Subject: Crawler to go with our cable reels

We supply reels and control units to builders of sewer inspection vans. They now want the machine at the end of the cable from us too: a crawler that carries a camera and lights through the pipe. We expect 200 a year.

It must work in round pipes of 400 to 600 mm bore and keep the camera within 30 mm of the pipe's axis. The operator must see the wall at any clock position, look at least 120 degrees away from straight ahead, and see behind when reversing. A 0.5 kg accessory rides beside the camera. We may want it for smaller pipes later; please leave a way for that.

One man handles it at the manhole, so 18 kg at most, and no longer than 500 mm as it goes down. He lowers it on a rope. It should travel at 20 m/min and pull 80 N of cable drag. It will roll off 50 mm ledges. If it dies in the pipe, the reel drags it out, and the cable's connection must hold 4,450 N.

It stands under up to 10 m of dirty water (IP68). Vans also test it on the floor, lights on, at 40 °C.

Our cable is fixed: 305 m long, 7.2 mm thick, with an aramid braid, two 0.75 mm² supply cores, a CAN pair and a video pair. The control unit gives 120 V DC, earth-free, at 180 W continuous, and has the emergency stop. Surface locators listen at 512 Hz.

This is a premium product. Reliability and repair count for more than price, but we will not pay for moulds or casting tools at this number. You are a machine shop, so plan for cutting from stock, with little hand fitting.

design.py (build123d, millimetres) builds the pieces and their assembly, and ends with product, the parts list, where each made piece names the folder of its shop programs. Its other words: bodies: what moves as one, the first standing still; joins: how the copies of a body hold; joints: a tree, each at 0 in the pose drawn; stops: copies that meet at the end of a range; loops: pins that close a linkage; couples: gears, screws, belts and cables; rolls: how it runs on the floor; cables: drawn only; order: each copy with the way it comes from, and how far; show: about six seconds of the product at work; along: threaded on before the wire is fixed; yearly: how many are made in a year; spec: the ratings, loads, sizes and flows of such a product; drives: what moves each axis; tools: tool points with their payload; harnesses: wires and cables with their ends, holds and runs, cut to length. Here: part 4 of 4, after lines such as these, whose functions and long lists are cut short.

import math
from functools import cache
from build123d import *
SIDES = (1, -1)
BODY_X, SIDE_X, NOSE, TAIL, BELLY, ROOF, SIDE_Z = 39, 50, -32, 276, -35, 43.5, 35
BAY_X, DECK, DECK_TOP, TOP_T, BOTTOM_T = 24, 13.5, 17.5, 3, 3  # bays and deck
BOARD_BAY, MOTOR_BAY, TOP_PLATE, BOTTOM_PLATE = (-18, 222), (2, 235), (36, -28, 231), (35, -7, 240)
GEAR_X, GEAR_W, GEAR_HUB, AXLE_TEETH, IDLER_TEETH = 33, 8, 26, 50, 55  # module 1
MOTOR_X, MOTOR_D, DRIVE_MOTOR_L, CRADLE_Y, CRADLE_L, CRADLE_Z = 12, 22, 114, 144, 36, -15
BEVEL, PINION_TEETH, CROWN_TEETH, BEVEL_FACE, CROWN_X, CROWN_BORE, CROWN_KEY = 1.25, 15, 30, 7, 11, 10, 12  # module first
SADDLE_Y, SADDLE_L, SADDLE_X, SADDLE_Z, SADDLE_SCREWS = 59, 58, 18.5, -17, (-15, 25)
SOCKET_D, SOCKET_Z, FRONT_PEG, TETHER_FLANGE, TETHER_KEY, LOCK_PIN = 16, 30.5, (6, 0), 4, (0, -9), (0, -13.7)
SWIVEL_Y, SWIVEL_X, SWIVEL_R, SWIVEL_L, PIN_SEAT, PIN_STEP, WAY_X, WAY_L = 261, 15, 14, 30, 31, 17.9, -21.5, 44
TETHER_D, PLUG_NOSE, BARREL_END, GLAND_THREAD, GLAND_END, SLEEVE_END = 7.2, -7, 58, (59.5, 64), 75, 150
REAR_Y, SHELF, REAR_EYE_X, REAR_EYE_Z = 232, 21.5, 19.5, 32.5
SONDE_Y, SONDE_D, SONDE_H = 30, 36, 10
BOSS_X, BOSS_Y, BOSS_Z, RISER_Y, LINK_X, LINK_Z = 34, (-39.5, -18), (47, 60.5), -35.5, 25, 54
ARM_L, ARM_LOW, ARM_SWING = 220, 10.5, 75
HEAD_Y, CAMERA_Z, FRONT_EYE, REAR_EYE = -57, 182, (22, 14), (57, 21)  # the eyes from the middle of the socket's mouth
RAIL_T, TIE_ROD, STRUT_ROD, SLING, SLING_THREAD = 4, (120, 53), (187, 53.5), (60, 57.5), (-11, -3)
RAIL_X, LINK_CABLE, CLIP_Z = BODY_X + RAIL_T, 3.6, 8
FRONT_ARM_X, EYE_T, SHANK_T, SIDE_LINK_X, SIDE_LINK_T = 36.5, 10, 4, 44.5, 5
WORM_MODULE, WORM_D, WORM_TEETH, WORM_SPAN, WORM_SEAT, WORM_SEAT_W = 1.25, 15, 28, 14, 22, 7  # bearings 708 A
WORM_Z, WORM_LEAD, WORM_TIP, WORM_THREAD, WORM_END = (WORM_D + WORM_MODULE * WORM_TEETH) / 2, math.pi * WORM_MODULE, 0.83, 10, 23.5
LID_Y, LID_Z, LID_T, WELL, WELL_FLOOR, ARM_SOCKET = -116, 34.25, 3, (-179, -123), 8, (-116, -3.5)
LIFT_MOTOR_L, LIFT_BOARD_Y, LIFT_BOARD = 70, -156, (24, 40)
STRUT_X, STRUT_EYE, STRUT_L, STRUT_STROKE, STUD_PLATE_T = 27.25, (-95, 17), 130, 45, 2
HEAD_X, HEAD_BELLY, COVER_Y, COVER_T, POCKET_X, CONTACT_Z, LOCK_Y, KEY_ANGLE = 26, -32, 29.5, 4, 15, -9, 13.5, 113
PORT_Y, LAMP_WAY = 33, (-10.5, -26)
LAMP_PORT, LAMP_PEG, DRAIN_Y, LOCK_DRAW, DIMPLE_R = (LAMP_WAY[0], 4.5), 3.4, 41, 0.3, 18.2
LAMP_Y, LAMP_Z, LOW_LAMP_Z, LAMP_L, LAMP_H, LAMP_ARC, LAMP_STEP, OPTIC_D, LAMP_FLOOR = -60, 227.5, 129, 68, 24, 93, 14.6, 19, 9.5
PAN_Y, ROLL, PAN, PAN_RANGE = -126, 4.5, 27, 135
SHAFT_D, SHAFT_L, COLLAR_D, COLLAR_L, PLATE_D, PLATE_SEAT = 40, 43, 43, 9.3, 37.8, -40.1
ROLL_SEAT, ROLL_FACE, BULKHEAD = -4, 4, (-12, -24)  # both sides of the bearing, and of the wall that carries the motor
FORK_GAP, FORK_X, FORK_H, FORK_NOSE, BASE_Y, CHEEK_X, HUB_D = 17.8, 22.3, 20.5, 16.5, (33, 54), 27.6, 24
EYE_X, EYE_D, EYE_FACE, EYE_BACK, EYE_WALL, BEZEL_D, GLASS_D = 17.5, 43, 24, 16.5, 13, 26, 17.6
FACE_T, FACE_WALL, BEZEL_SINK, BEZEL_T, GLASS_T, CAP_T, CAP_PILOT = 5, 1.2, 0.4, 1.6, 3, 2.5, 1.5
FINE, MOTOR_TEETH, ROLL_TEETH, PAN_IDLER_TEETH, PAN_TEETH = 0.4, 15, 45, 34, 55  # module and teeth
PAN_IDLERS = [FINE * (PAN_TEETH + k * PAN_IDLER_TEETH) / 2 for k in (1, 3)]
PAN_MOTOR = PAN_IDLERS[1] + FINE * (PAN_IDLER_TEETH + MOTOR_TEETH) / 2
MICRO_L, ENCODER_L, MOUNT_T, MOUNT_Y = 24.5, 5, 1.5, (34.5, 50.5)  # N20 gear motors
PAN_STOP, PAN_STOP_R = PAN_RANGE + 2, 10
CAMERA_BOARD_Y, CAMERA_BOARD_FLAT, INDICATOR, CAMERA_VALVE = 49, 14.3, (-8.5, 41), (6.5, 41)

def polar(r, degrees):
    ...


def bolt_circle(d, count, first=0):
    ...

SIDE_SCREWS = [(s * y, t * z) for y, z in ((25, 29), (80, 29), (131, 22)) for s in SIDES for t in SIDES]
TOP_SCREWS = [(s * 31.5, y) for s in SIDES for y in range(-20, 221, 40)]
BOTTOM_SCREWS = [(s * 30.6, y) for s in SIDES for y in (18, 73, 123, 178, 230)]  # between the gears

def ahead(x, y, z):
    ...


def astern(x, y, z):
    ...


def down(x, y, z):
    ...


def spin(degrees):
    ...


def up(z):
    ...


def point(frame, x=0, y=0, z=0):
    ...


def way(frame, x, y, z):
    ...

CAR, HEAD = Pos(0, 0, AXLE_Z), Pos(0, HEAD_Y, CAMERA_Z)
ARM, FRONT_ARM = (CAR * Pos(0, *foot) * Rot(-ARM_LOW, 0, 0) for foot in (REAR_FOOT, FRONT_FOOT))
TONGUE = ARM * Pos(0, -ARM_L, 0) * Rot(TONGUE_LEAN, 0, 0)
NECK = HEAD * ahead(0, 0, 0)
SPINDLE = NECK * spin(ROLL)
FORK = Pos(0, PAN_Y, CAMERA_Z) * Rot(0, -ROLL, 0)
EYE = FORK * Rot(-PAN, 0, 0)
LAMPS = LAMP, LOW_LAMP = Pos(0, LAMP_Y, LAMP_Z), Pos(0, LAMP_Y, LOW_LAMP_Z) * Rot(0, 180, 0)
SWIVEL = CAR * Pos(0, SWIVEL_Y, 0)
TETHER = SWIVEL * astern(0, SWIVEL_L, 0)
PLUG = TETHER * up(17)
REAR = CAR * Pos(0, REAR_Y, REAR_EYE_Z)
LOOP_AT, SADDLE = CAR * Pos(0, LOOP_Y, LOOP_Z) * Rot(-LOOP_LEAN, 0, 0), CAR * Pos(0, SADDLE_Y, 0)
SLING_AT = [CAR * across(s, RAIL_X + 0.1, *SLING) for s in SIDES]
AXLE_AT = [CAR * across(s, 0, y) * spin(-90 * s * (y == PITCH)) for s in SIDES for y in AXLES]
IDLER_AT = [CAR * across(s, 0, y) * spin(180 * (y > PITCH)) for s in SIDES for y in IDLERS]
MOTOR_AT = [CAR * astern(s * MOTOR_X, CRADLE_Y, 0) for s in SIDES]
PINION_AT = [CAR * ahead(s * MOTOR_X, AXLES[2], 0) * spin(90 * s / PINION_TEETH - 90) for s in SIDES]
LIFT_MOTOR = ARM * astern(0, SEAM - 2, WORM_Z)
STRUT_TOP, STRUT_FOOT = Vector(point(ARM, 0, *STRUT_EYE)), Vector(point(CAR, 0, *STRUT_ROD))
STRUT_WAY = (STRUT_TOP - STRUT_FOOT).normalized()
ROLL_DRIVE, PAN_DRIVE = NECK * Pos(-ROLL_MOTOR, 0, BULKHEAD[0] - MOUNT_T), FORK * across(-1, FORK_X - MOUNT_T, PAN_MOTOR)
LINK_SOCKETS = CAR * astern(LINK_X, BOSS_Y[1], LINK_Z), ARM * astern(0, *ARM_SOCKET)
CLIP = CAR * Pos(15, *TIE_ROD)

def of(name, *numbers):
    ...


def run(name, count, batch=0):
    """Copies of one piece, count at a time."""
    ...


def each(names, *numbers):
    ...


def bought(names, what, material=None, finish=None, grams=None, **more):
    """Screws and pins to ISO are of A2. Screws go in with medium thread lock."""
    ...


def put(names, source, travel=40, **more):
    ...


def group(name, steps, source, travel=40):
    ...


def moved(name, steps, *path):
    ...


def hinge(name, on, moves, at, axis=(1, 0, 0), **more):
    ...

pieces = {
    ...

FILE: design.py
    **bought("Rear window", "glass window 15.9 x 2", "glass", "clear", 1), **bought("Window", f"sapphire glass window {GLASS_D} x {GLASS_T}", "glass", "clear", 2.9),
    **bought("Optic", "LED collimator lens 19 mm", "acrylic", "clear", 1.3),
}

UP, DOWN, FRONT, BACK = (0, 0, 1), (0, 0, -1), (0, -1, 0), (0, 1, 0)
HANDS = ("left", "right")
bodies = {
    "carriage": ["Body-1"],
    "swivel": each("Swivel block, Socket seal, Tether socket, Lock pin, Socket insert, Plug barrel, Plug key, Plug insert, Plug seal, Plug nut, Potting, Jacket seal, Tether sleeve, Gland nut")
    + each("Swivel bush, Potting plug", 1, 2) + run("Socket screw", 4),
    "rear arm": each("Rear arm, Worm housing, Worm cap, Cap ring, Seam ring, Motor flange, Flange dowel, Lift motor, Lift board, Lid gasket, Arm lid, Gas valve") + each("Head plug, Link socket, Link socket screw", 2)
    + each("Cone flange, Lift stop, Cone ring, Cone bush, Cone seal, Worm bearing outer, Arm bolt, Lift board screw, Stud plate, Strut stud, Strut screw", 1, 2)
    + run("Stud plate screw", 4) + run("Cone screw", 8) + run("Lift motor screw", 3) + run("Lid screw", 4),
    "worm": each("Worm, Lift motor shaft") + run("Worm bearing inner", 2),
    "head": each("Head, Head plug, Head socket, Lamp socket, Lamp housing, Lamp plug, Lower lamp, Camera shaft, Shaft seal, Shaft key, Camera plug, Slip ring, Roll bearing outer, Clamp ring, Roll seal, Roll motor, "
                 "Clamp seal, Lamp seal, Lower lamp seal, Lower lamp socket, Lower lamp plug")
    + each("Head pin, Head pin seal, Head gasket, Head cover, Arm stud, Link stud, Lamp screw, Camera motor screw, Lower lamp screw, Lamp board, Lamp face", 1, 2)
    + run("Cover screw", 6) + run("Cover dowel", 4) + run("Blanking screw", 4) + run("Lock screw", 2) + run("Optic", 6) + of("Pivot screw", 3, 4, 5, 6) + ["Rear camera-2", "Rear window-3"],
    "fork": each("Fork, Spindle, Spindle circlip, Spindle seal, Roll gear, Roll bearing inner, Slip ring rotor, Camera board, Indicator, Indicator lens, Board cushion, Roll slip clutch, Pan motor, Motor plate, Pan stop")
    + each("Pan bearing outer, Pan pin, Pan seal, Pan seal washer, Motor plate screw, Cheek seal, Cheek cover", 1, 2) + of("Camera motor screw", 3, 4) + ["Gas valve-2"]
    + run("Hub screw", 4) + run("Spindle screw", 4) + run("Cheek screw", 8),
    "eye": each("Optical housing, Pan gear, Pan slip clutch, Gear trunnion, Wire trunnion, Window seal, Window, Bezel, Eye face, Light window, Light board, Zoom block, Eye seal, Eye cap")
    + each("Pan bearing inner, Zoom screw", 1, 2) + run("Bezel screw", 6) + run("Eye cap screw", 4),
    "roll pinion": ["Pinion-1", "Roll motor shaft-1"], "pan pinion": ["Pinion-2", "Pan motor shaft-1"], "pan idler 1": ["Pan idler-1"], "pan idler 2": ["Pan idler-2"],
}
PAN_AXIS, ALONG_ARM, OVER_ARM = way(FORK, -1, 0, 0), way(ARM, 0, 1, 0), way(ARM, 0, 0, 1)
joints = [
    hinge("lift", "carriage", "rear arm", point(ARM), (-1, 0, 0), range=[0, ARM_SWING]),
    hinge("worm", "rear arm", "worm", point(ARM, 0, 0, WORM_Z), ALONG_ARM),
    hinge("head", "rear arm", "head", point(HEAD, 0, *REAR_EYE)),
    hinge("rotate", "head", "fork", point(NECK), FRONT),
    hinge("roll pinion", "head", "roll pinion", point(ROLL_DRIVE), FRONT),
    hinge("pan", "fork", "eye", point(FORK), PAN_AXIS, range=[-PAN_STOP - PAN, PAN_STOP - PAN]),
    hinge("pan pinion", "fork", "pan pinion", point(PAN_DRIVE), PAN_AXIS),
    *[hinge(f"pan idler {n}", "fork", f"pan idler {n}", point(FORK, -FORK_X - 1.5, y), PAN_AXIS) for n, y in enumerate(PAN_IDLERS, 1)],
    hinge("swivel", "carriage", "swivel", point(SWIVEL), range=[-0.4, 90], holds_by="hand"),
]
couples = [
    {"follows": "worm", "drive": "lift", "ratio": WORM_TEETH, "between": ["Worm-1", "Worm wheel-1"]},
    {"follows": "roll pinion", "drive": "rotate", "ratio": -ROLL_TEETH / MOTOR_TEETH, "between": ["Pinion-1", "Roll gear-1"]},
    {"follows": "pan idler 1", "drive": "pan", "ratio": -PAN_TEETH / PAN_IDLER_TEETH, "between": ["Pan idler-1", "Pan gear-1"]},
    {"follows": "pan idler 2", "drive": "pan idler 1", "ratio": -1, "between": ["Pan idler-2", "Pan idler-1"]},
    {"follows": "pan pinion", "drive": "pan idler 2", "ratio": -PAN_IDLER_TEETH / MOTOR_TEETH, "between": ["Pinion-2", "Pan idler-2"]},
]
# All gears and open bearings run in a synthetic grease that suits bronze and NBR, put in before their rooms are closed.
# The worm locks itself. The gas springs give 6 to 3.1 N m against 5.2 to 0.5 of weight, and so keep the play taken up.
# The lift's angle is that of the arm's tilt sensor less the carriage's, so it needs no homing run and halts a degree short of its top stop.
# Each driver limits the current to the peak torque: in the camera to 0.17 A, so that pan and roll stall below the 0.7 N m of their clutches.
# The pan homes on its stop, where its current reaches that limit and its encoder stands still; it does so at power-up and whenever the camera is centred, which cancels a slip.
drives = [
    {"joint": "lift", "by": each("Lift motor, Lift motor shaft"), "rated": 10, "peak": 14, "speed": 6},
    {"joint": "rotate", "by": each("Roll motor, Roll motor shaft"), "rated": 0.35, "peak": 0.5, "speed": 50},
    {"joint": "pan", "by": each("Pan motor, Pan motor shaft"), "rated": 0.4, "peak": 0.55, "speed": 40},
]
loops, joins, order = [], [], [{"put": ["Body-1"]}]


def join(how, host, *guests):
    joins.extend([guest, host, how] for guest in guests)


# Each side's gear train, plate and flanges. The bearings are tight on their axles and slide in their H7 seats, so the plate comes off by hand.
for k, (s, hand) in enumerate(zip(SIDES, HANDS)):
    out, inward, plate = (s, 0, 0), (-s, 0, 0), f"Side plate-{k + 1}"
    order += [put(run("Idler pin", 2, k), out)]
    for i, station in enumerate(("front", "middle", "rear")):
        n, name = 3 * k + i + 1, f"{hand} {station} axle"
        axle, at = f"Axle-{2 * k + i + 1}" if i < 2 else f"Drive axle-{k + 1}", AXLE_AT[n - 1]
        keys = of("Gear key", n) + (of("Bevel key", k + 1) if i == 2 else [])
        wheel_key = of("Wheel key", 2 * k + 1 + i // 2) if i != 1 else []
        bodies[name] = [axle, *keys, f"Axle gear-{n}", *(wheel_key or of("Middle V-ring", k + 1)), *of("Axle bearing inner", n, n + 6)]
        joints.append(hinge(name, "carriage", name, point(at, 0, 0, GEAR_X + GEAR_W / 2)))
        join("press", axle, *of("Axle bearing inner", n, n + 6), *wheel_key)
        order += group(name, [axle, put(keys[0], way(at, 1, 0, 0)), put(f"Axle gear-{n}", inward), *[put(each("Axle bearing outer, Axle bearing inner", m), end) for m, end in ((n, inward), (n + 6, out))],
                              *[put(key, way(at, 1, 0, 0)) for key in keys[1:]]], out)
    for i in (0, 1):
        n, name = 2 * k + i + 1, f"{hand} idler {i + 1}"
        bodies[name] = each("Idler, Idler bush", n)
        joints.append(hinge(name, "carriage", name, point(IDLER_AT[n - 1], 0, 0, GEAR_X + GEAR_W / 2)))
        join("press", "Body-1", f"Idler pin-{n}")
        join("press", f"Idler-{n}", f"Idler bush-{n}")
        order += group(name, [f"Idler-{n}", put(f"Idler bush-{n}", out)], out)
    train = [("rear axle", f"Axle gear-{3 * k + 3}", AXLE_TEETH), ("idler 2", f"Idler-{2 * k + 2}", IDLER_TEETH), ("middle axle", f"Axle gear-{3 * k + 2}", AXLE_TEETH),
             ("idler 1", f"Idler-{2 * k + 1}", IDLER_TEETH), ("front axle", f"Axle gear-{3 * k + 1}", AXLE_TEETH)]
    couples += [{"follows": f"{hand} {b[0]}", "drive": f"{hand} {a[0]}", "ratio": -a[2] / b[2], "between": [b[1], a[1]]} for a, b in zip(train, train[1:])]
    bodies[f"{hand} rear axle"] += each("Bevel wheel, Bevel circlip", k + 1)
    bodies[f"{hand} motor"] = each("Drive motor shaft, Pinion shaft, Shaft bearing inner, Pinion bearing inner, Bevel pinion, Pinion pin", k + 1)
    join("press", f"Pinion shaft-{k + 1}", *each("Shaft bearing inner, Pinion bearing inner", k + 1))
    join("glue", "Motor cradle-1", f"Pinion bearing outer-{k + 1}")  # retaining compound in the H7 seat; the flange takes the pinion's thrust
    join("press", f"Bevel pinion-{k + 1}", f"Pinion pin-{k + 1}")
    joints.append(hinge(f"{hand} motor", "carriage", f"{hand} motor", point(MOTOR_AT[k], 0, 0, 20), BACK))
    couples.append({"follows": f"{hand} motor", "drive": f"{hand} rear axle", "ratio": s * CROWN_TEETH / PINION_TEETH, "between": each("Bevel pinion, Bevel wheel", k + 1)})
    drives.append({"joint": f"{hand} rear axle", "by": each("Drive motor, Drive motor shaft", k + 1), "rated": 4, "peak": 6, "speed": 265})
    order += [{"put": of("Bevel wheel", k + 1), "path": [[-17 * s, 0, 0], [0, 0, -60]]}, put(of("Bevel circlip", k + 1), inward, 4), put(of("Side seal", k + 1), out),
              put(plate, out), put(run("Side screw", len(SIDE_SCREWS), k) + run("Flange seal", 3, k), out)]
    for flange, seal in zip((f"Axle flange-{2 * k + 1}", f"Middle flange-{k + 1}", f"Axle flange-{2 * k + 2}"), run("Axle seal", 3, k)):
        join("press", flange, seal)
        order += group(flange.lower(), [flange, put(seal, inward)], out)
    join("press", f"Axle-{2 * k + 2}", f"Middle V-ring-{k + 1}")  # stretched over it
    order += [put(run("Flange screw", 12, k), out), put(run("V-ring", 2, k) + of("Middle V-ring", k + 1), out), put(run("Wheel key", 2, k), BACK, 10)]

# Motors, tail, boards and covers. All contact inserts are potted in, so that they hold the gas fill.
join("glue", "Body-1", "Front socket-1")
join("glue", "Tether socket-1", "Socket insert-1")
join("glue", "Plug barrel-1", "Plug insert-1", "Potting-1", *run("Potting plug", 2))
join("press", "Plug barrel-1", "Plug key-1")
join("press", "Tether socket-1", "Lock pin-1")
join("press", "Swivel block-1", *run("Swivel bush", 2))
join("press", "Body-1", *run("Cradle dowel", 2))
join("glue", "Rear housing-1", "Rear camera-1", "Rear light-1", *run("Rear window", 2))

order += [
    *moved("motors", ["Motor cradle-1", *[put(each("Drive motor, Drive motor shaft", n), FRONT) for n in (1, 2)], put(run("Motor screw", 6), BACK, 50), put("Motor saddle-1", FRONT, 70),
                      *[step for n in (1, 2) for step in group(f"pinion {n}", [
                          f"Pinion shaft-{n}", put(each("Shaft bearing outer, Shaft bearing inner", n), FRONT), put(each("Pinion bearing outer, Pinion bearing inner", n), BACK),
                          put(f"Bevel pinion-{n}", BACK), put(f"Pinion pin-{n}", way(PINION_AT[n - 1], 1, 0, 0))], BACK)]], [0, -10, 0], [0, 0, -60]),
    put(run("Cradle dowel", 2), UP), put(each("Cradle screw, Saddle screw", 1, 2), UP), put("Supply brick-1", DOWN), put(run("Brick screw", 4), DOWN),
    *group("swivel", ["Swivel block-1", *[put(f"Swivel bush-{n}", (s, 0, 0)) for n, s in enumerate(SIDES, 1)]], BACK),
    *[step for k, s in enumerate(SIDES) for step in group(f"swivel pin {k + 1}", [f"Swivel pin-{k + 1}", put(each("Swivel pin seal, Swivel seal, Swivel nose seal", k + 1), (-s, 0, 0))], (s, 0, 0)) + [put(run("Swivel screw", 2, k), (s, 0, 0))]],
    put("Socket seal-1", BACK), *group("tether socket", ["Tether socket-1", put(["Socket insert-1", "Lock pin-1"], FRONT)], BACK), put(run("Socket screw", 4), BACK),
    *group("rear camera", ["Rear housing-1", put(["Rear camera-1", "Rear light-1"], BACK), put(run("Rear window", 2), BACK), put(run("Rear seal", 2), FRONT)], BACK, 60), put("Rear screw-1", BACK),
    {"put": ["Front socket-1"], "path": [[0, 8, 0], [0, 0, 40]]}, put(run("Board spacer", 7), UP), put(each("Control board, Converter board"), UP), put(run("Board screw", 7), UP),
    put("Fill valve-1", (1, 0, 0)), put("Tail plug-1", (-1, 0, 0)), put("Slotted plug-1", BACK),
    put("Bottom seal-1", DOWN), put("Bottom plate-1", DOWN), put(run("Bottom screw", len(BOTTOM_SCREWS)), DOWN),
    put("Top seal-1", UP), *group("top plate", ["Top plate-1", put("Sonde seal-1", UP), put("Sonde-1", UP), put(run("Sonde screw", 2), DOWN)], UP), put(run("Top screw", len(TOP_SCREWS)), UP),
]

# The lift is built aside and plugs into the carriage from the front
TO_HEAD = way(ARM, 0, -1, 0)
lift = ["Worm housing-1", put(each("Worm bearing outer, Worm bearing inner", 1), ALONG_ARM, 60),
        *group("worm wheel", ["Pivot shaft-1", put("Pivot key-1", BACK), put("Worm wheel-1", (1, 0, 0), 80), put("Stop collar-1", (1, 0, 0), 60), put("Stop collar-2", (-1, 0, 0), 60)], (1, 0, 0), 80)]
for k, s in enumerate(SIDES):
    out, inward, n = (s, 0, 0), (-s, 0, 0), k + 1
    join("press", f"Cone flange-{n}", *each("Cone bush, Cone seal, Lift stop", n))
    lift += group(f"cone {n}", [f"Cone flange-{n}", put(each("Cone bush, Lift stop", n), inward), put(f"Cone seal-{n}", out), put(f"Cone ring-{n}", inward)], out) + [put(run("Cone screw", 4, k), out)]
lift += [
    put("Worm-1", ALONG_ARM, 55, lead=WORM_LEAD, at=point(ARM, 0, 0, WORM_Z)), put(each("Worm bearing outer, Worm bearing inner", 2), ALONG_ARM),
    *group("worm cap", ["Worm cap-1", put("Cap ring-1", TO_HEAD)], ALONG_ARM),
    *group("lift motor", ["Motor flange-1", put("Flange dowel-1", ALONG_ARM), put(each("Lift motor, Lift motor shaft"), TO_HEAD), put(run("Lift motor screw", 3), ALONG_ARM)], TO_HEAD), put("Seam ring-1", TO_HEAD, 90),
    *group("rear arm", ["Rear arm-1", put("Link socket-2", ALONG_ARM, 20), put("Link socket screw-2", way(ARM, 0, 0, -1)), put("Gas valve-1", (1, 0, 0)),
                        *[put(names, (s, 0, 0)) for k, s in enumerate(SIDES) for names in (of("Stud plate", k + 1), of("Strut stud", k + 1), run("Stud plate screw", 2, k))],
                        put("Head plug-2", way(TONGUE, 0, -1, 0)), put("Lift board-1", OVER_ARM), put(run("Lift board screw", 2), OVER_ARM)], TO_HEAD, 90),
    put(run("Arm bolt", 2), ALONG_ARM, 70),
    *group("head", ["Head-1", put("Head socket-1", FRONT, 60), put("Lamp socket-1", UP), put("Arm stud-1", (1, 0, 0)), put("Arm stud-2", (-1, 0, 0)), put("Head plug-1", BACK),
                    put("Lower lamp socket-1", DOWN), *[put(run("Cover dowel", 2, k), (s, 0, 0)) for k, s in enumerate(SIDES)]], FRONT),
    *[step for n, s in enumerate(SIDES, 1) for step in group(f"head pin {n}", [f"Head pin-{n}", put(f"Head pin seal-{n}", (-s, 0, 0))], (s, 0, 0))],
    put("Lower lamp seal-1", DOWN),
    *group("lower lamp", ["Lower lamp-1", put("Lower lamp plug-1", UP), put("Lamp board-2", FRONT), put("Lamp face-2", FRONT), put(run("Optic", 3, 1), FRONT)], DOWN), put(run("Lower lamp screw", 2), DOWN),
    put("Lid gasket-1", OVER_ARM), put("Arm lid-1", OVER_ARM), put(run("Lid screw", 4), OVER_ARM),
]
for k, (s, hand) in enumerate(zip(SIDES, HANDS)):
    out, inward, n = (s, 0, 0), (-s, 0, 0), k + 1
    bodies |= {f"{hand} front arm": each("Front arm, Foot bush, Arm bush", n), f"{hand} link": [f"Side link-{n}", *run("Link bush", 2, k)], f"{hand} strut piston": of("Strut piston", n), f"{hand} strut tube": of("Strut tube", n)}
    joints += [hinge(f"{hand} front arm", "carriage", f"{hand} front arm", point(FRONT_ARM, s * FRONT_ARM_X)), hinge(f"{hand} link", "carriage", f"{hand} link", point(ARM, s * (SIDE_LINK_X + SIDE_LINK_T / 2))),
               hinge(f"{hand} strut foot", "carriage", f"{hand} strut piston", point(CAR, s * STRUT_X, *STRUT_ROD)),
               {"name": f"{hand} strut", "type": "slide", "on": f"{hand} strut piston", "moves": f"{hand} strut tube", "at": list(STRUT_FOOT + STRUT_WAY * 40 + (s * STRUT_X, 0, 0)), "axis": list(STRUT_WAY)}]
    loops += [{"between": [f"{hand} {body}", to], "at": at, "axis": [1, 0, 0]} for body, to, at in (
        ("front arm", "head", point(HEAD, s * FRONT_ARM_X, *FRONT_EYE)), ("link", "head", point(HEAD, s * (SIDE_LINK_X + SIDE_LINK_T / 2), *REAR_EYE)), ("strut tube", "rear arm", point(ARM, s * STRUT_X, *STRUT_EYE)))]
    join("press", "Head-1", *each("Head pin, Arm stud", n), *run("Cover dowel", 2, k))
    bodies[f"{hand} sling eye"] = of("Sling eye", n)
    joints.append(hinge(f"{hand} sling eye", "carriage", f"{hand} sling eye", point(SLING_AT[k], 0, 0, 1), slack=True))
    join("press", f"Head cover-{n}", f"Link stud-{n}")
    join("press", "Rear arm-1", f"Strut stud-{n}")
    join("press", f"Rail-{n}", "Pivot shaft-1")
    join("press", f"Front arm-{n}", *each("Foot bush, Arm bush", n))
    join("press", f"Side link-{n}", *run("Link bush", 2, k))
    lift += [put(f"Head gasket-{n}", out), *group(f"head cover {n}", [f"Head cover-{n}", put(f"Link stud-{n}", out)], out), put(run("Cover screw", 3, k), out),
             put(each("Strut tube, Strut piston", n), out), put(f"Strut screw-{n}", out), *([put("Strut rod-1", inward, 80)] if k == 0 else []), put(f"Strut sleeve-{n}", out),
             *group(f"front arm {n}", [f"Front arm-{n}", put(each("Foot bush, Arm bush", n), inward), put(f"Foot pin-{n}", inward)], out), put(f"Pivot screw-{n + 4}", out),
             *group(f"rail {n}", [f"Sling stud-{n}", put(f"Sling eye-{n}", inward), put(f"Rail-{n}", inward), put(f"Sling nut-{n}", inward)], out)]
    if k == 0:
        lift += [put("Tie rod-1", inward, 90), put("Cable clip-1", inward, 90), *group("front block", ["Front block-1", put("Link socket-1", BACK), put("Link socket screw-1", UP), put("Front plug-1", BACK),
                 put("Front seal-1", BACK), put("Way plug-1", out), put("Riser plug-1", UP), put("Rest pad-1", UP)], inward, 100)]
    lift += [put(each("Rail screw, Rod screw, Foot screw", n), out), put(f"{hand.title()} cheek-1", out), put(run("Nose screw", 2, k), out),
             *group(f"link {n}", [f"Side link-{n}", put(run("Link bush", 2, k), inward)], out), put(of("Pivot screw", n, n + 2), out)]
join("glue", "Front block-1", "Front plug-1", "Rest pad-1", "Link socket-1")
join("glue", "Rear arm-1", "Link socket-2")
join("clamp", "Tie rod-1", "Cable clip-1")
join("press", "Motor flange-1", "Flange dowel-1")
join("glue", "Head-1", "Head socket-1", "Lamp socket-1", "Lower lamp socket-1")
# The plugs that close the drilled wire ways bear 5 N at 1 bar, and are set in thread sealant
joins += [[plug, host, "glue"] for plug, host in (("Head plug-1", "Head-1"), ("Head plug-2", "Rear arm-1"), ("Way plug-1", "Front block-1"), ("Riser plug-1", "Front block-1"), ("Tail plug-1", "Swivel pin-2"), ("Slotted plug-1", "Body-1"))]
order += [*moved("lift", lift, [0, -10, 0], [0, 0, 100]), put(of("Rail screw", 3, 5), (1, 0, 0)), put(of("Rail screw", 4, 6), (-1, 0, 0))]

GEAR_SIDE, WIRE_SIDE, LENS, NAPE = PAN_AXIS, way(FORK, 1, 0, 0), way(EYE, 0, -1, 0), way(EYE, 0, 1, 0)
join("press", "Fork-1", *run("Pan pin", 2), "Pan stop-1")  # the stop goes in wet with sealant
join("press", "Optical housing-1", "Gear trunnion-1", "Wire trunnion-1")
join("press", "Pan slip clutch-1", "Gear trunnion-1", "Pan gear-1")
join("glue", "Optical housing-1", "Light board-1")  # insulating heat-conducting film
join("glue", "Eye face-1", "Light window-1")
join("press", "Spindle-1", "Roll bearing inner-1")
join("press", "Roll slip clutch-1", "Spindle-1", "Roll gear-1")
join("glue", "Spindle-1", "Slip ring rotor-1")
join("press", "Camera shaft-1", "Shaft key-1")
join("glue", "Camera shaft-1", "Slip ring-1", "Camera plug-1")
joins += [["Pinion-1", "Roll motor shaft-1", "glue"], ["Pinion-2", "Pan motor shaft-1", "glue"]]  # the flats drive; retaining compound fills their play and holds the pinions endwise
order += [put("Shaft seal-1", FRONT, 60)] + group("camera", [
    "Fork-1", *[put(each(names, n), side) for n, side in ((1, WIRE_SIDE), (2, GEAR_SIDE)) for names in ("Pan seal", "Pan seal washer", "Pan bearing outer, Pan bearing inner")], put(run("Pan pin", 2), GEAR_SIDE),
    *group("pan motor", ["Motor plate-1", put(each("Pan motor, Pan motor shaft"), WIRE_SIDE), put(run("Camera motor screw", 2, 1), GEAR_SIDE)], GEAR_SIDE), put(run("Motor plate screw", 2), GEAR_SIDE),
    put(each("Indicator, Indicator lens"), way(FORK, 0, 0, 1)), put("Gas valve-2", way(FORK, 0, 0, 1)),
    *group("optics", ["Optical housing-1", put(["Window seal-1", "Light board-1"], LENS), *group("eye face", ["Eye face-1", put("Light window-1", NAPE)], LENS),
                      put("Window-1", LENS), put("Bezel-1", LENS), put(run("Bezel screw", 6), LENS), put("Eye seal-1", NAPE),
                      *group("zoom block", ["Eye cap-1", put("Zoom block-1", LENS), put(run("Zoom screw", 2), NAPE)], NAPE), put(run("Eye cap screw", 4), NAPE)], FRONT, 60),
    put(["Wire trunnion-1", "Pan stop-1"], WIRE_SIDE), *[put(gear, GEAR_SIDE) for gear in ("Gear trunnion-1", "Pan slip clutch-1", "Pan gear-1", "Pan idler-1", "Pan idler-2", "Pinion-2")],
    *group("camera board", ["Camera board-1"], BACK), put(["Board cushion-1", "Spindle seal-1"], BACK), put("Spindle-1", BACK), put(run("Spindle screw", 4), BACK), *group("clamp ring", ["Clamp ring-1", put("Roll seal-1", FRONT), put("Clamp seal-1", BACK)], BACK),
    put(each("Roll bearing outer, Roll bearing inner"), BACK), put("Spindle circlip-1", BACK), put("Roll slip clutch-1", BACK), put("Roll gear-1", BACK),
    *group("camera shaft", ["Camera shaft-1", put("Shaft key-1", way(NECK * spin(KEY_ANGLE), 1, 0, 0)), put(each("Roll motor, Roll motor shaft"), BACK, 50), put(run("Camera motor screw", 2), FRONT), put("Pinion-1", FRONT)], BACK),
    put(each("Slip ring, Slip ring rotor"), BACK, 50), put("Camera plug-1", BACK),
    *[step for k, side in enumerate((WIRE_SIDE, GEAR_SIDE)) for step in (put(f"Cheek seal-{k + 1}", side), put(f"Cheek cover-{k + 1}", side), put(run("Cheek screw", 4, k) + run("Hub screw", 2, k), side))],
], FRONT, 60) + [put(f"Lock screw-{n}", (s, 0, 0), 15) for n, s in enumerate(SIDES, 1)]

# Lamp, loop, wheels and tether
for k, housing in enumerate(("Lamp housing-1", "Lower lamp-1")):
    join("glue", housing, *each("Lamp board, Lamp face", k + 1))  # the board on insulating heat-conducting film
    join("glue", f"Lamp face-{k + 1}", *run("Optic", 3, k))
join("glue", "Lamp housing-1", "Lamp plug-1", "Rear camera-2", "Rear window-3")
join("glue", "Lower lamp-1", "Lower lamp plug-1")
join("crimp", "Lowering loop-1", *run("Loop terminal", 2))
order += [*group("lamp", ["Lamp housing-1", put("Lamp plug-1", DOWN), put("Lamp seal-1", DOWN), put("Rear camera-2", BACK), put("Lamp board-1", FRONT), put("Rear window-3", BACK), put("Lamp face-1", FRONT), put(run("Optic", 3), FRONT)], UP),
          put(run("Lamp screw", 2) + run("Blanking screw", 4), UP),
          *group("loop", ["Lowering loop-1", put(run("Loop terminal", 2), way(LOOP_AT, 0, 0, -1), 20)], way(LOOP_AT, 0, 0, 1), 20), put("Loop screw-1", (1, 0, 0)), put("Loop screw-2", (-1, 0, 0))]
for k, (s, name) in enumerate((s, f"{hand} {station} axle") for s, hand in zip(SIDES, HANDS) for station in ("front", "rear")):
    out, n = (s, 0, 0), k + 1
    bodies[name] += each("Spacer, Tyre, Wheel screw", n) + run("Rim", 2, k) + run("Rim screw", 5, k)
    order += group(f"wheel {n}", [f"Spacer-{n}", put(f"Rim-{2 * k + 1}", out), put(f"Tyre-{n}", out, 50), put(f"Rim-{2 * k + 2}", out), put(run("Rim screw", 5, k), out)], out) + [put(f"Wheel screw-{n}", out, 70)]
order += [*group("tether plug", ["Plug insert-1", put("Plug barrel-1", BACK), put("Jacket seal-1", BACK), *group("gland", ["Gland nut-1", put("Tether sleeve-1", BACK)], BACK),
                                 {"put": ["Potting-1"], "in_place": "poured"}, *[put(f"Potting plug-{n}", (s, 0, 0)) for n, s in enumerate(SIDES, 1)], put(["Plug seal-1", "Plug key-1"], FRONT)], BACK),
          put("Plug nut-1", BACK, SLEEVE_END + 20)]

# ---------------------------------------------------------------- Wiring
# 120 V, earth-free and not regulated for the drop: control unit. Its latching stop button opens this rail, and so all drives.
#   305 m of tether on 2 x 0.75 mm2 are 15 ohm: the supply brick gets 97 V and 1.5 A at the rated load, and 120 V at rest.
#   The control board slows the drive motors under heavy load, so that the crawler never draws more than 1.5 A.
#   The brick isolates, so no supply current flows in the crawler's ground. CAN (125 kbit/s, ended in the control unit and on the converter board) and balanced video each have a twisted pair.
# 45 V, 2.9 A at most: supply brick; 5 A slow fuse on the converter board. Its clamp holds the motors' braking current under 58 V.
#   Both drive motors with their Hall sensors: control board U2 and U3, motor leads.
# 12 V, 2.3 A: converter board U1 and its fuse.
#   Sonde, clutches and rear light: control board Q1 to Q3, behind its 1.25 A fuse. Rear camera: its video switch U9.
#   The accessory bus (12 V, 1.6 A, CAN, video), behind its 2 A fuse: front socket, link cable, lift board, head socket, slip ring, camera board.
#   The thin wires beyond the lift board have its fuses: 1 A for the camera, 0.75 A for the lamps.
#   Lift motor and encoder: lift board U5. Both lamps: its Q1. The lamp's rear camera: its video switch U6.
#   Roll motor: camera board U5, back through the slip ring; the tilt sensor stands in for its encoder. Pan motor and encoder: its U6. Camera light: its Q1.
# 5 V and 3.3 V, 0.2 A: on each board that needs them.
HEAVY, POWER, SIGNAL, THIN, SUPPLE = "AWG22 PTFE", "AWG26 PTFE", "AWG28 PTFE", "AWG30 PTFE", "AWG30 flex"
COLOURS = {"+120V": "brown", "RETURN": "blue", "SUPPLY": "red", "+45V": "red", "+12V": "orange", "+5V": "red", "+3V3": "red", "GND": "black", "CANH": "yellow", "CANL": "grey"}
SPARE_COLOURS = ("brown", "blue", "violet", "grey", "white", "yellow", "orange", "pink")


def on_board(name, ref, **more):
    return {"board": name, "ref": ref, **more}


def terminals(name, frame, count, by="solder", d=3.0):
    """Solder cups or leads in a ring; the wires leave along the frame's z."""
    return {"on": name, "by": by, "at": point(frame), "out": way(frame, 0, 0, 1), "pins": {str(n): point(frame, *at) for n, at in enumerate(bolt_circle(d, count), 1)}}


def leads(name, frame, count):
    return terminals(name, frame, count, "lead", 0.4 * count)


def glued(name, frame, at, along):
    return {"by": "glue", "on": name, "at": point(frame, *at), "along": way(frame, *along)}


def via(frame, *points):
    return [point(frame, *p) for p in points]


def wires(a, b, nets, size, amps=(), heavy=None, first=1, pins=None):
    """From pin first of a onward. amps: of the leading wires, which have the size heavy; the rest carry signals."""
    return [[net, f"{a}.{first + k}", f"{b}.{pins[k] if pins else k + 1}", f"{heavy if heavy and k < len(amps) else size} {COLOURS.get(net.split('_')[0], SPARE_COLOURS[(first + k - 1) % 8])}", amps[k] if k < len(amps) else 0.02]
            for k, net in enumerate(nets.split())]


def sleeved(*route):
    return {"via": list(route), "cover": "sleeve"}


def jumper(name, after, a, b, length, points, *lines, sleeve=False, **holds):
    route = ["a", length, *points, "b"]
    return {"name": name, "after": after, "ends": {"a": a, "b": b}, "holds": holds, "runs": [sleeved(*route) if sleeve else route], "wires": wires("a", "b", *lines)}


def through_pin(s, lift):
    return via(HEAD, *[(s * x, REAR_EYE[0], REAR_EYE[1] + lift) for x in (5, POCKET_X)])


FLIP, THREADED, BY_REACH = Rot(180, 0, 0), {"fitted_in_place": True}, {"keyed": "by the colour of its housing"}
TETHER_NETS, BUS, CAMERA_BUS = "+120V RETURN CANH CANL VIDEO_P VIDEO_N", "+12V_BUS GND CANH CANL VIDEO1 VRET1", "+12V_CAM GND CANH CANL VIDEO3 VRET3"
BUS_WIRES = BUS, THIN, (1.6, 1.6), POWER
CONTROL, CONVERTER, LIFT_NODE, CAMERA_NODE = each("Control board, Converter board, Lift board, Camera board")
ON_BENCH = {"out": list(FRONT), "after": CAMERA_NODE}  # soldered before the camera board goes in


def cores(nets, amps, heavy=""):
    return [[net, str(n), str(n), colour + heavy * (n < 3), amps if n < 3 else 0.02] for n, (net, colour) in enumerate(zip(nets.split(), ("red", "black", "yellow", "grey", "white", "brown")), 1)]


harnesses = [
    # The braid takes the pull, in the potting; the gland grips and seals the jacket
    {"name": "Tether", "after": "Plug insert-1", "ends": {"plug": terminals("Plug insert-1", PLUG * up(1), 6, d=5), "drum": {"by": "open", "body": "swivel", "at": point(PLUG, 0, 12, 260), "out": way(PLUG * Rot(-10, 0, 0), 0, 0, -1)}},
     "holds": {"gland": {"by": "Tether sleeve-1", "at": point(PLUG, 0, 0, 66), "along": list(BACK), "after": "@gland"}}, "runs": [["plug", 64, "gland", 198, "drum"]],
     "cables": [{"kind": "6x0.25 screened twisted-pair aramid cable", "d": TETHER_D, "from": "plug", "to": "drum", "cores": cores(TETHER_NETS, 1.5, " 0.75 mm2")}]},
    {"name": "Tail", "after": "Swivel screw-4", "ends": {"socket": terminals("Socket insert-1", TETHER * up(1) * FLIP, 6, d=5), "board": on_board(CONVERTER, "J1", **THREADED, after="Board screw-6"),
                                                         "brick": leads("Supply brick-1", SADDLE * astern(0, SADDLE_L / 2, SADDLE_Z - 6), 6)},
     "holds": {"wall": glued("Body-1", CAR, (-10, MOTOR_BAY[1] - 2.2, 3), (1, 0, 0)), "fork": {"at": point(CAR, 0, 224, 8), "along": list(UP)},
               "cradle": glued("Motor cradle-1", CAR, (0, CRADLE_Y + CRADLE_L - 6, CRADLE_Z - 1.7), FRONT)},
     "runs": [sleeved("socket", 99, *via(SWIVEL, (0, 10, 0), (-8, 0, 0), (WAY_X + 4, 0, 0), (WAY_X, -6, 0), (WAY_X, -22, 0), (WAY_X + 4, -28, 2)), "wall"), ["wall", 18, "fork"],
              ["fork", 46, *via(CAR, (0, 218, 17), (0, 216, 34)), "board"], ["fork", 70, *via(CAR, (0, 222, -8), (0, 205, -18)), "cradle", 90, "brick"]],
     "wires": wires("socket", "brick", "+120V RETURN", "AWG22 flex", (1.5, 1.5)) + wires("brick", "board", "SUPPLY SUPPLY GND GND", "AWG24 flex", (1.45,) * 4, first=3)
     + wires("socket", "board", "CANH CANL VIDEO_P VIDEO_N", "AWG28 flex", first=3, pins=(5, 6, 7, 8))},
    jumper("Board link", "Board screw-6", on_board(CONVERTER, "J2"), on_board(CONTROL, "J1"), 34, via(CAR, (-4, 159, 39)), "+45V GND +12V GND CANH CANL VIDEO VRET", SIGNAL, (2.2, 2.2, 2.3, 2.3), HEAVY),
    *[jumper(f"{hand.title()} motor", "Board screw-6", leads(f"Drive motor-{k + 1}", MOTOR_AT[k] * up(-DRIVE_MOTOR_L) * FLIP, 8), on_board(CONTROL, f"J{k + 2}", **BY_REACH), 78,
             via(CAR, (s * 11, 17, 1), (s * 10, 11, 15), (s * 12, 16, 32), (s * 12, 28, 37)), "{0}U {0}V {0}W +5V GND {0}H1 {0}H2 {0}H3".format(hand[0].upper()), SIGNAL, (1, 1, 1), POWER)
      for k, (s, hand) in enumerate(zip(SIDES, HANDS))],
    *[jumper(f"{hand.title()} clutch", "Board screw-6", leads(f"Drive motor-{k + 1}", MOTOR_AT[k] * Pos(s * 4, -5, -DRIVE_MOTOR_L) * FLIP, 2), on_board(CONTROL, f"J{k + 6}", **BY_REACH), 108,
             via(CAR, (s * 15, 12, 15), (s * 19, 18, 32), (s * 20, 40, 39), (s * 17, 64, 37)), "+12V_AUX CLUTCH", SIGNAL, (0.25, 0.25), sleeve=True) for k, (s, hand) in enumerate(zip(SIDES, HANDS))],
    *[jumper(name, "Board screw-6", leads(f"{name}-1", REAR * ahead(s * (REAR_EYE_X - 2), y, 0), len(nets.split())), on_board(CONTROL, ref, **THREADED, **BY_REACH), 62,
             [*via(CAR, (s * 16, 215, 34)), "wall", 62, *via(CAR, (s * 18, 155, 40), (s * 7, 141, 39))], nets, SIGNAL, (0.1, 0.1), wall=glued("Body-1", CAR, (s * (BAY_X - 1.1), 180, 39), FRONT))
      for name, s, y, ref, nets in (("Rear camera", 1, 1.2, "J8", "+12V_AUX GND VIDEO2"), ("Rear light", -1, 3.7, "J9", "+12V_AUX REAR"))],
    jumper("Sonde", "Top seal-1", leads("Sonde-1", CAR * down(0, SONDE_Y, ROOF + TOP_T), 2), on_board(CONTROL, "J5", **BY_REACH), 110, via(CAR, (0, 38, 40), (-14, 62, 38), (-14, 92, 37), (0, 90, 37)), "+12V_AUX SONDE", SIGNAL, (0.1, 0.1)),
    jumper("Front socket", "Board screw-6", terminals("Front socket-1", CAR * astern(0, NOSE + 16, SOCKET_Z), 6), on_board(CONTROL, "J4"), 52, via(CAR, (0, 2, 33), (0, 18, 37)), *BUS_WIRES),
    # The socket's leads are drawn in through the open ways and soldered to the plug outside its seat; neither part turns as it goes in
    jumper("Front block", "Front plug-1", terminals("Front plug-1", CAR * ahead(0, NOSE - 2, SOCKET_Z + 1), 6), leads("Link socket-1", LINK_SOCKETS[0] * up(-6) * FLIP, 6), 66,
           via(CAR, (0, RISER_Y - 2, SOCKET_Z + 4), (0, RISER_Y, 42), (1, RISER_Y, LINK_Z - 3), (6, RISER_Y + 1, LINK_Z), (LINK_X - 4, RISER_Y + 1, LINK_Z)), *BUS_WIRES),
    {"name": "Link cable", "after": "@front block",
     "ends": {end: {"on": f"Link socket-{n}", "by": "M8 6", "amps": 2, "at": point(at, 0, 0, 9), "out": way(at, 0, 0, 1), "after": step} for n, end, at, step in zip((1, 2), ("block", "arm"), LINK_SOCKETS, ("@front block", "Arm bolt-2"))},
     "holds": {"clip": {"by": "Cable clip-1", "at": point(CLIP, 0, 0, CLIP_Z), "along": list(BACK)}}, "runs": [["block", 102, "clip", 165, *via(CAR, (14, 160, 55), (6, 182, 72), (0, 160, 87)), "arm"]],
     "cables": [{"kind": "6x0.14 twisted-pair robot cable", "d": LINK_CABLE, "from": "block", "to": "arm", "cores": cores(BUS, 1.6)}]},
    jumper("Arm feed", "Lift board screw-2", leads("Link socket-2", LINK_SOCKETS[1] * up(-6) * FLIP, 6), on_board(LIFT_NODE, "J1", **THREADED), 55,
           via(ARM, (0, ARM_SOCKET[0] - 13, 3), (-2, -131, 22), (-1, -139, 28)), *BUS_WIRES),
    jumper("Lift motor", "Arm bolt-2", leads("Lift motor-1", LIFT_MOTOR * up(-LIFT_MOTOR_L) * FLIP, 6), on_board(LIFT_NODE, "J3"), 70, via(ARM, (2, -121, 25), (9, -144, 28)), "LIFT_A LIFT_B +3V3 GND ENC_A ENC_B", SIGNAL, (0.5, 0.5)),
    *[jumper(name, "@head pin 2", on_board(LIFT_NODE, ref, **THREADED, **BY_REACH), end, 28, ["tongue", length, *via(TONGUE, (x, 8, z)), *points], nets, SUPPLE, amps, sleeve=name == "Lower lamp",
             tongue=glued("Rear arm-1", TONGUE, (x, 45, z), FRONT))
      for name, ref, end, x, z, length, points, nets, amps in (
        ("Head socket", "J2", leads("Head socket-1", HEAD * astern(0, SHAFT_L + 3.5, CONTACT_Z), 6), -1.8, -1, 110, through_pin(-1, -1) + via(HEAD, (-18, 53, 5), (-10, 55, -8)), CAMERA_BUS, (0.7, 0.7)),
        ("Lamp socket", "J4", leads("Lamp socket-1", HEAD * down(0, PORT_Y + 1.8, 28), 4), 2, -1, 105, through_pin(1, 0) + via(HEAD, (19.5, 51, 23), (19.8, 40, 23.5), (15, PORT_Y + 2.75, 23.5), (5, PORT_Y + 2, 23.5)),
         "+12V_LAMP LAMP GND VIDEO4", (0.3, 0.25)),
        ("Lower lamp", "J5", leads("Lower lamp socket-1", HEAD * Pos(*LAMP_PORT, HEAD_BELLY + 1.8), 2), -0.3, 2.4, 163, through_pin(-1, 1.3) + via(HEAD, (-19.5, 57, 10), (-15, 55, -18), *[(LAMP_WAY[0], y, LAMP_WAY[1]) for y in (46, 10)]),
         "+12V_LAMP LAMP", (0.25, 0.25)))],
    jumper("Lower lamp leads", "Lamp board-2", leads("Lower lamp plug-1", HEAD * down(LAMP_PORT[0], LAMP_PORT[1] - 0.8, HEAD_BELLY - 4), 2), on_board("Lamp board-2", "J1", out=list(FRONT)), 26,
           via(LOW_LAMP, (-LAMP_PORT[0], 6.5, -11), (11, 3.8, -2)), "+12V_LAMP LAMP", SUPPLE, (0.25, 0.25)),
    {"name": "Lamp", "after": "Lamp plug-1",
     "ends": {"plug": leads("Lamp plug-1", HEAD * Pos(0, PORT_Y - 1, 37), 4), "board": on_board("Lamp board-1", "J1", out=list(BACK)), "camera": terminals("Rear camera-2", LAMP * ahead(0, LAMP_L - 10.8, 0), 3)},
     "runs": [["plug", 70, *via(LAMP, (0, 30, 0), (-3, 17, 1), (-11, 13, 0), (-6, 12, -5), (8, 13.8, -3)), "board"], ["plug", 70, *via(LAMP, (3, 44, -3), (0, 50, -4), (-4, 44, 0), (-2, 34, 4), (3, 42, 3)), "camera"]],
     "wires": wires("plug", "board", "+12V_LAMP LAMP", SUPPLE, (0.25, 0.25)) + wires("camera", "plug", "+12V_LAMP GND VIDEO4", SUPPLE, (0.05, 0.05), pins=(1, 3, 4))},
    {"name": "Camera shaft", "after": "Slip ring-1",
     "ends": {"ring": leads("Slip ring-1", NECK * up(BULKHEAD[1] - 3) * FLIP, 8), "plug": terminals("Camera plug-1", NECK * Pos(0, CONTACT_Z, PLATE_SEAT), 6), "motor": leads("Roll motor-1", ROLL_DRIVE * astern(0, 6, 2.5 - MICRO_L), 2)},
     "runs": [["ring", 54, *via(NECK, (6, 5, -33), (13, -2, -31), (7, -10, -32)), "plug"], ["ring", 26, *via(NECK, (-3, 7, -34), (-9, 10, -34.5)), "motor"]],
     "wires": wires("ring", "plug", CAMERA_BUS, THIN, (0.7, 0.7)) + wires("ring", "motor", "ROLL_A ROLL_B", THIN, (0.23, 0.23), first=7)},
    jumper("Spindle", "@camera board", terminals("Slip ring rotor-1", SPINDLE * up(BULKHEAD[1] + 17), 8), on_board(CAMERA_NODE, "J1", out=list(BACK)), 74,
           via(SPINDLE, *[(*polar(5.5, 90 * k), 2 * k) for k in range(1, 8)]), CAMERA_BUS + " ROLL_A ROLL_B", THIN, (0.7, 0.7)),
    jumper("Pan motor", "Pinion-2", leads("Pan motor-1", PAN_DRIVE * astern(-2, 6, -MICRO_L - 1), 6), on_board(CAMERA_NODE, "J3", **ON_BENCH), 42,
           via(FORK, (1, 37.5, -11), (-6, 39, -10), (-6, 44, -10), (2, 43, -10)), "PAN_A PAN_B +3V3 GND ENC_A ENC_B", THIN, (0.23, 0.23)),
    jumper("Indicator", "Pinion-2", leads("Indicator-1", FORK * down(*INDICATOR, FORK_H - 5), 2), on_board(CAMERA_NODE, "J4", **ON_BENCH), 56, via(FORK, (-7, 39, 8), (2, 36.5, 8), (7, 39, 10), (2, 42, 11)), "SIGNAL GND", THIN),
    {"name": "Eye", "after": "Pinion-2",
     "ends": {"board": on_board(CAMERA_NODE, "J2", **ON_BENCH), "zoom": leads("Zoom block-1", EYE * Pos(1, 7, 10), 5), "light": on_board("Light board-1", "J1", out=NAPE, after="Light board-1")},
     "holds": {"cheek": glued("Fork-1", FORK, (FORK_X + 1.3, 30, 0), FRONT)},
     "runs": [sleeved("board", 66, *via(FORK, (4, 43, 9), (7, 37, 8.5), (11.5, 38, 0), (12, 44, -1), (15, PAN_MOTOR + 2, 1), (21, PAN_MOTOR, 0)), "cheek"),
              sleeved("cheek", 72, *via(FORK, (25, 8, 1), (23, 0, 1), (14, 0, 1)), *via(EYE, (10.3, 2, 6), (7, 4, 14)), "zoom"),
              sleeved("cheek", 80, *via(FORK, (25, 8, -1), (23, 0, -1), (14, 0, -1)), *via(EYE, (10.3, -3, 4), (7, -5, 13), (0, -10, 14.6)), "light")],
     "wires": wires("board", "zoom", "+12V_CAM GND VIDEO3 VRET3 ZOOM", SUPPLE, (0.17, 0.17)) + wires("board", "light", "+12V_CAM LIGHT", SUPPLE, (0.24, 0.24), first=6)},
]

product = {
    "name": "Sewer inspection crawler",
    "yearly": 200,
    "pieces": pieces, "bodies": bodies, "joins": joins, "joints": joints, "loops": loops, "couples": couples, "drives": drives, "order": order, "harnesses": harnesses,
    "stops": [{"joint": "lift", "at": 0, "between": ["Lower lamp-1", "Rest pad-1"]}, {"joint": "swivel", "at": -0.4, "between": ["Swivel block-1", "Body-1"]},
              {"joint": "lift", "at": ARM_SWING, "between": ["Lift stop-1", "Stop collar-1"]}, *[{"joint": "pan", "at": s * PAN_STOP - PAN, "between": ["Optical housing-1", "Pan stop-1"]} for s in SIDES]],
    "rolls": {"along": list(FRONT), "wheels": [[f"{hand} {station} axle", f"Tyre-{2 * k + i + 1}"] for k, hand in enumerate(HANDS) for i, station in enumerate(("front", "rear"))]},
    # The sling lies round the foot of the rear arm. It takes the front of the crawler, while the upright tether or the loop takes the tail.
    "cables": [{"d": 5, "finish": "black rope", "through": [[body, at, list(heading)] for body, at, heading in (
        ("left sling eye", point(SLING_AT[0], 20, 0, 3.3), BACK), ("carriage", point(CAR, RAIL_X + 7, TIE_ROD[0], 59), BACK), ("carriage", point(CAR, RAIL_X + 12, 200, 60), BACK), ("carriage", point(CAR, 0, 284, 72), (-1, 0, 0)),
        ("carriage", point(CAR, -RAIL_X - 12, 200, 60), FRONT), ("carriage", point(CAR, -RAIL_X - 7, TIE_ROD[0], 59), FRONT), ("right sling eye", point(SLING_AT[1], 20, 0, 3.3), FRONT))]}],
    "tools": [{"on": "Lamp housing-1", "at": point(LAMP, 0, 30, LAMP_H / 2), "payload_kg": 0.5}],
    "show": [{"light": True, "seconds": 0.4}, {"move": {"roll": 250, "pan": -PAN}, "seconds": 1.6}, {"move": {"lift": 70}, "seconds": 1.8}, {"move": {"pan": 90 - PAN}, "seconds": 0.8},
             {"move": {"rotate": 360}, "seconds": 2}, {"move": {"pan": -PAN, "lift": 35, "roll": 400}, "seconds": 1.4}],
    "spec": {"grams": 14500, "volts": 120, "watts": 180, "ip": 68, "loads": [{"on": "Plug barrel-1", "newtons": 4450, "way": list(BACK), "at": point(PLUG, 0, 0, 40)}]},
}
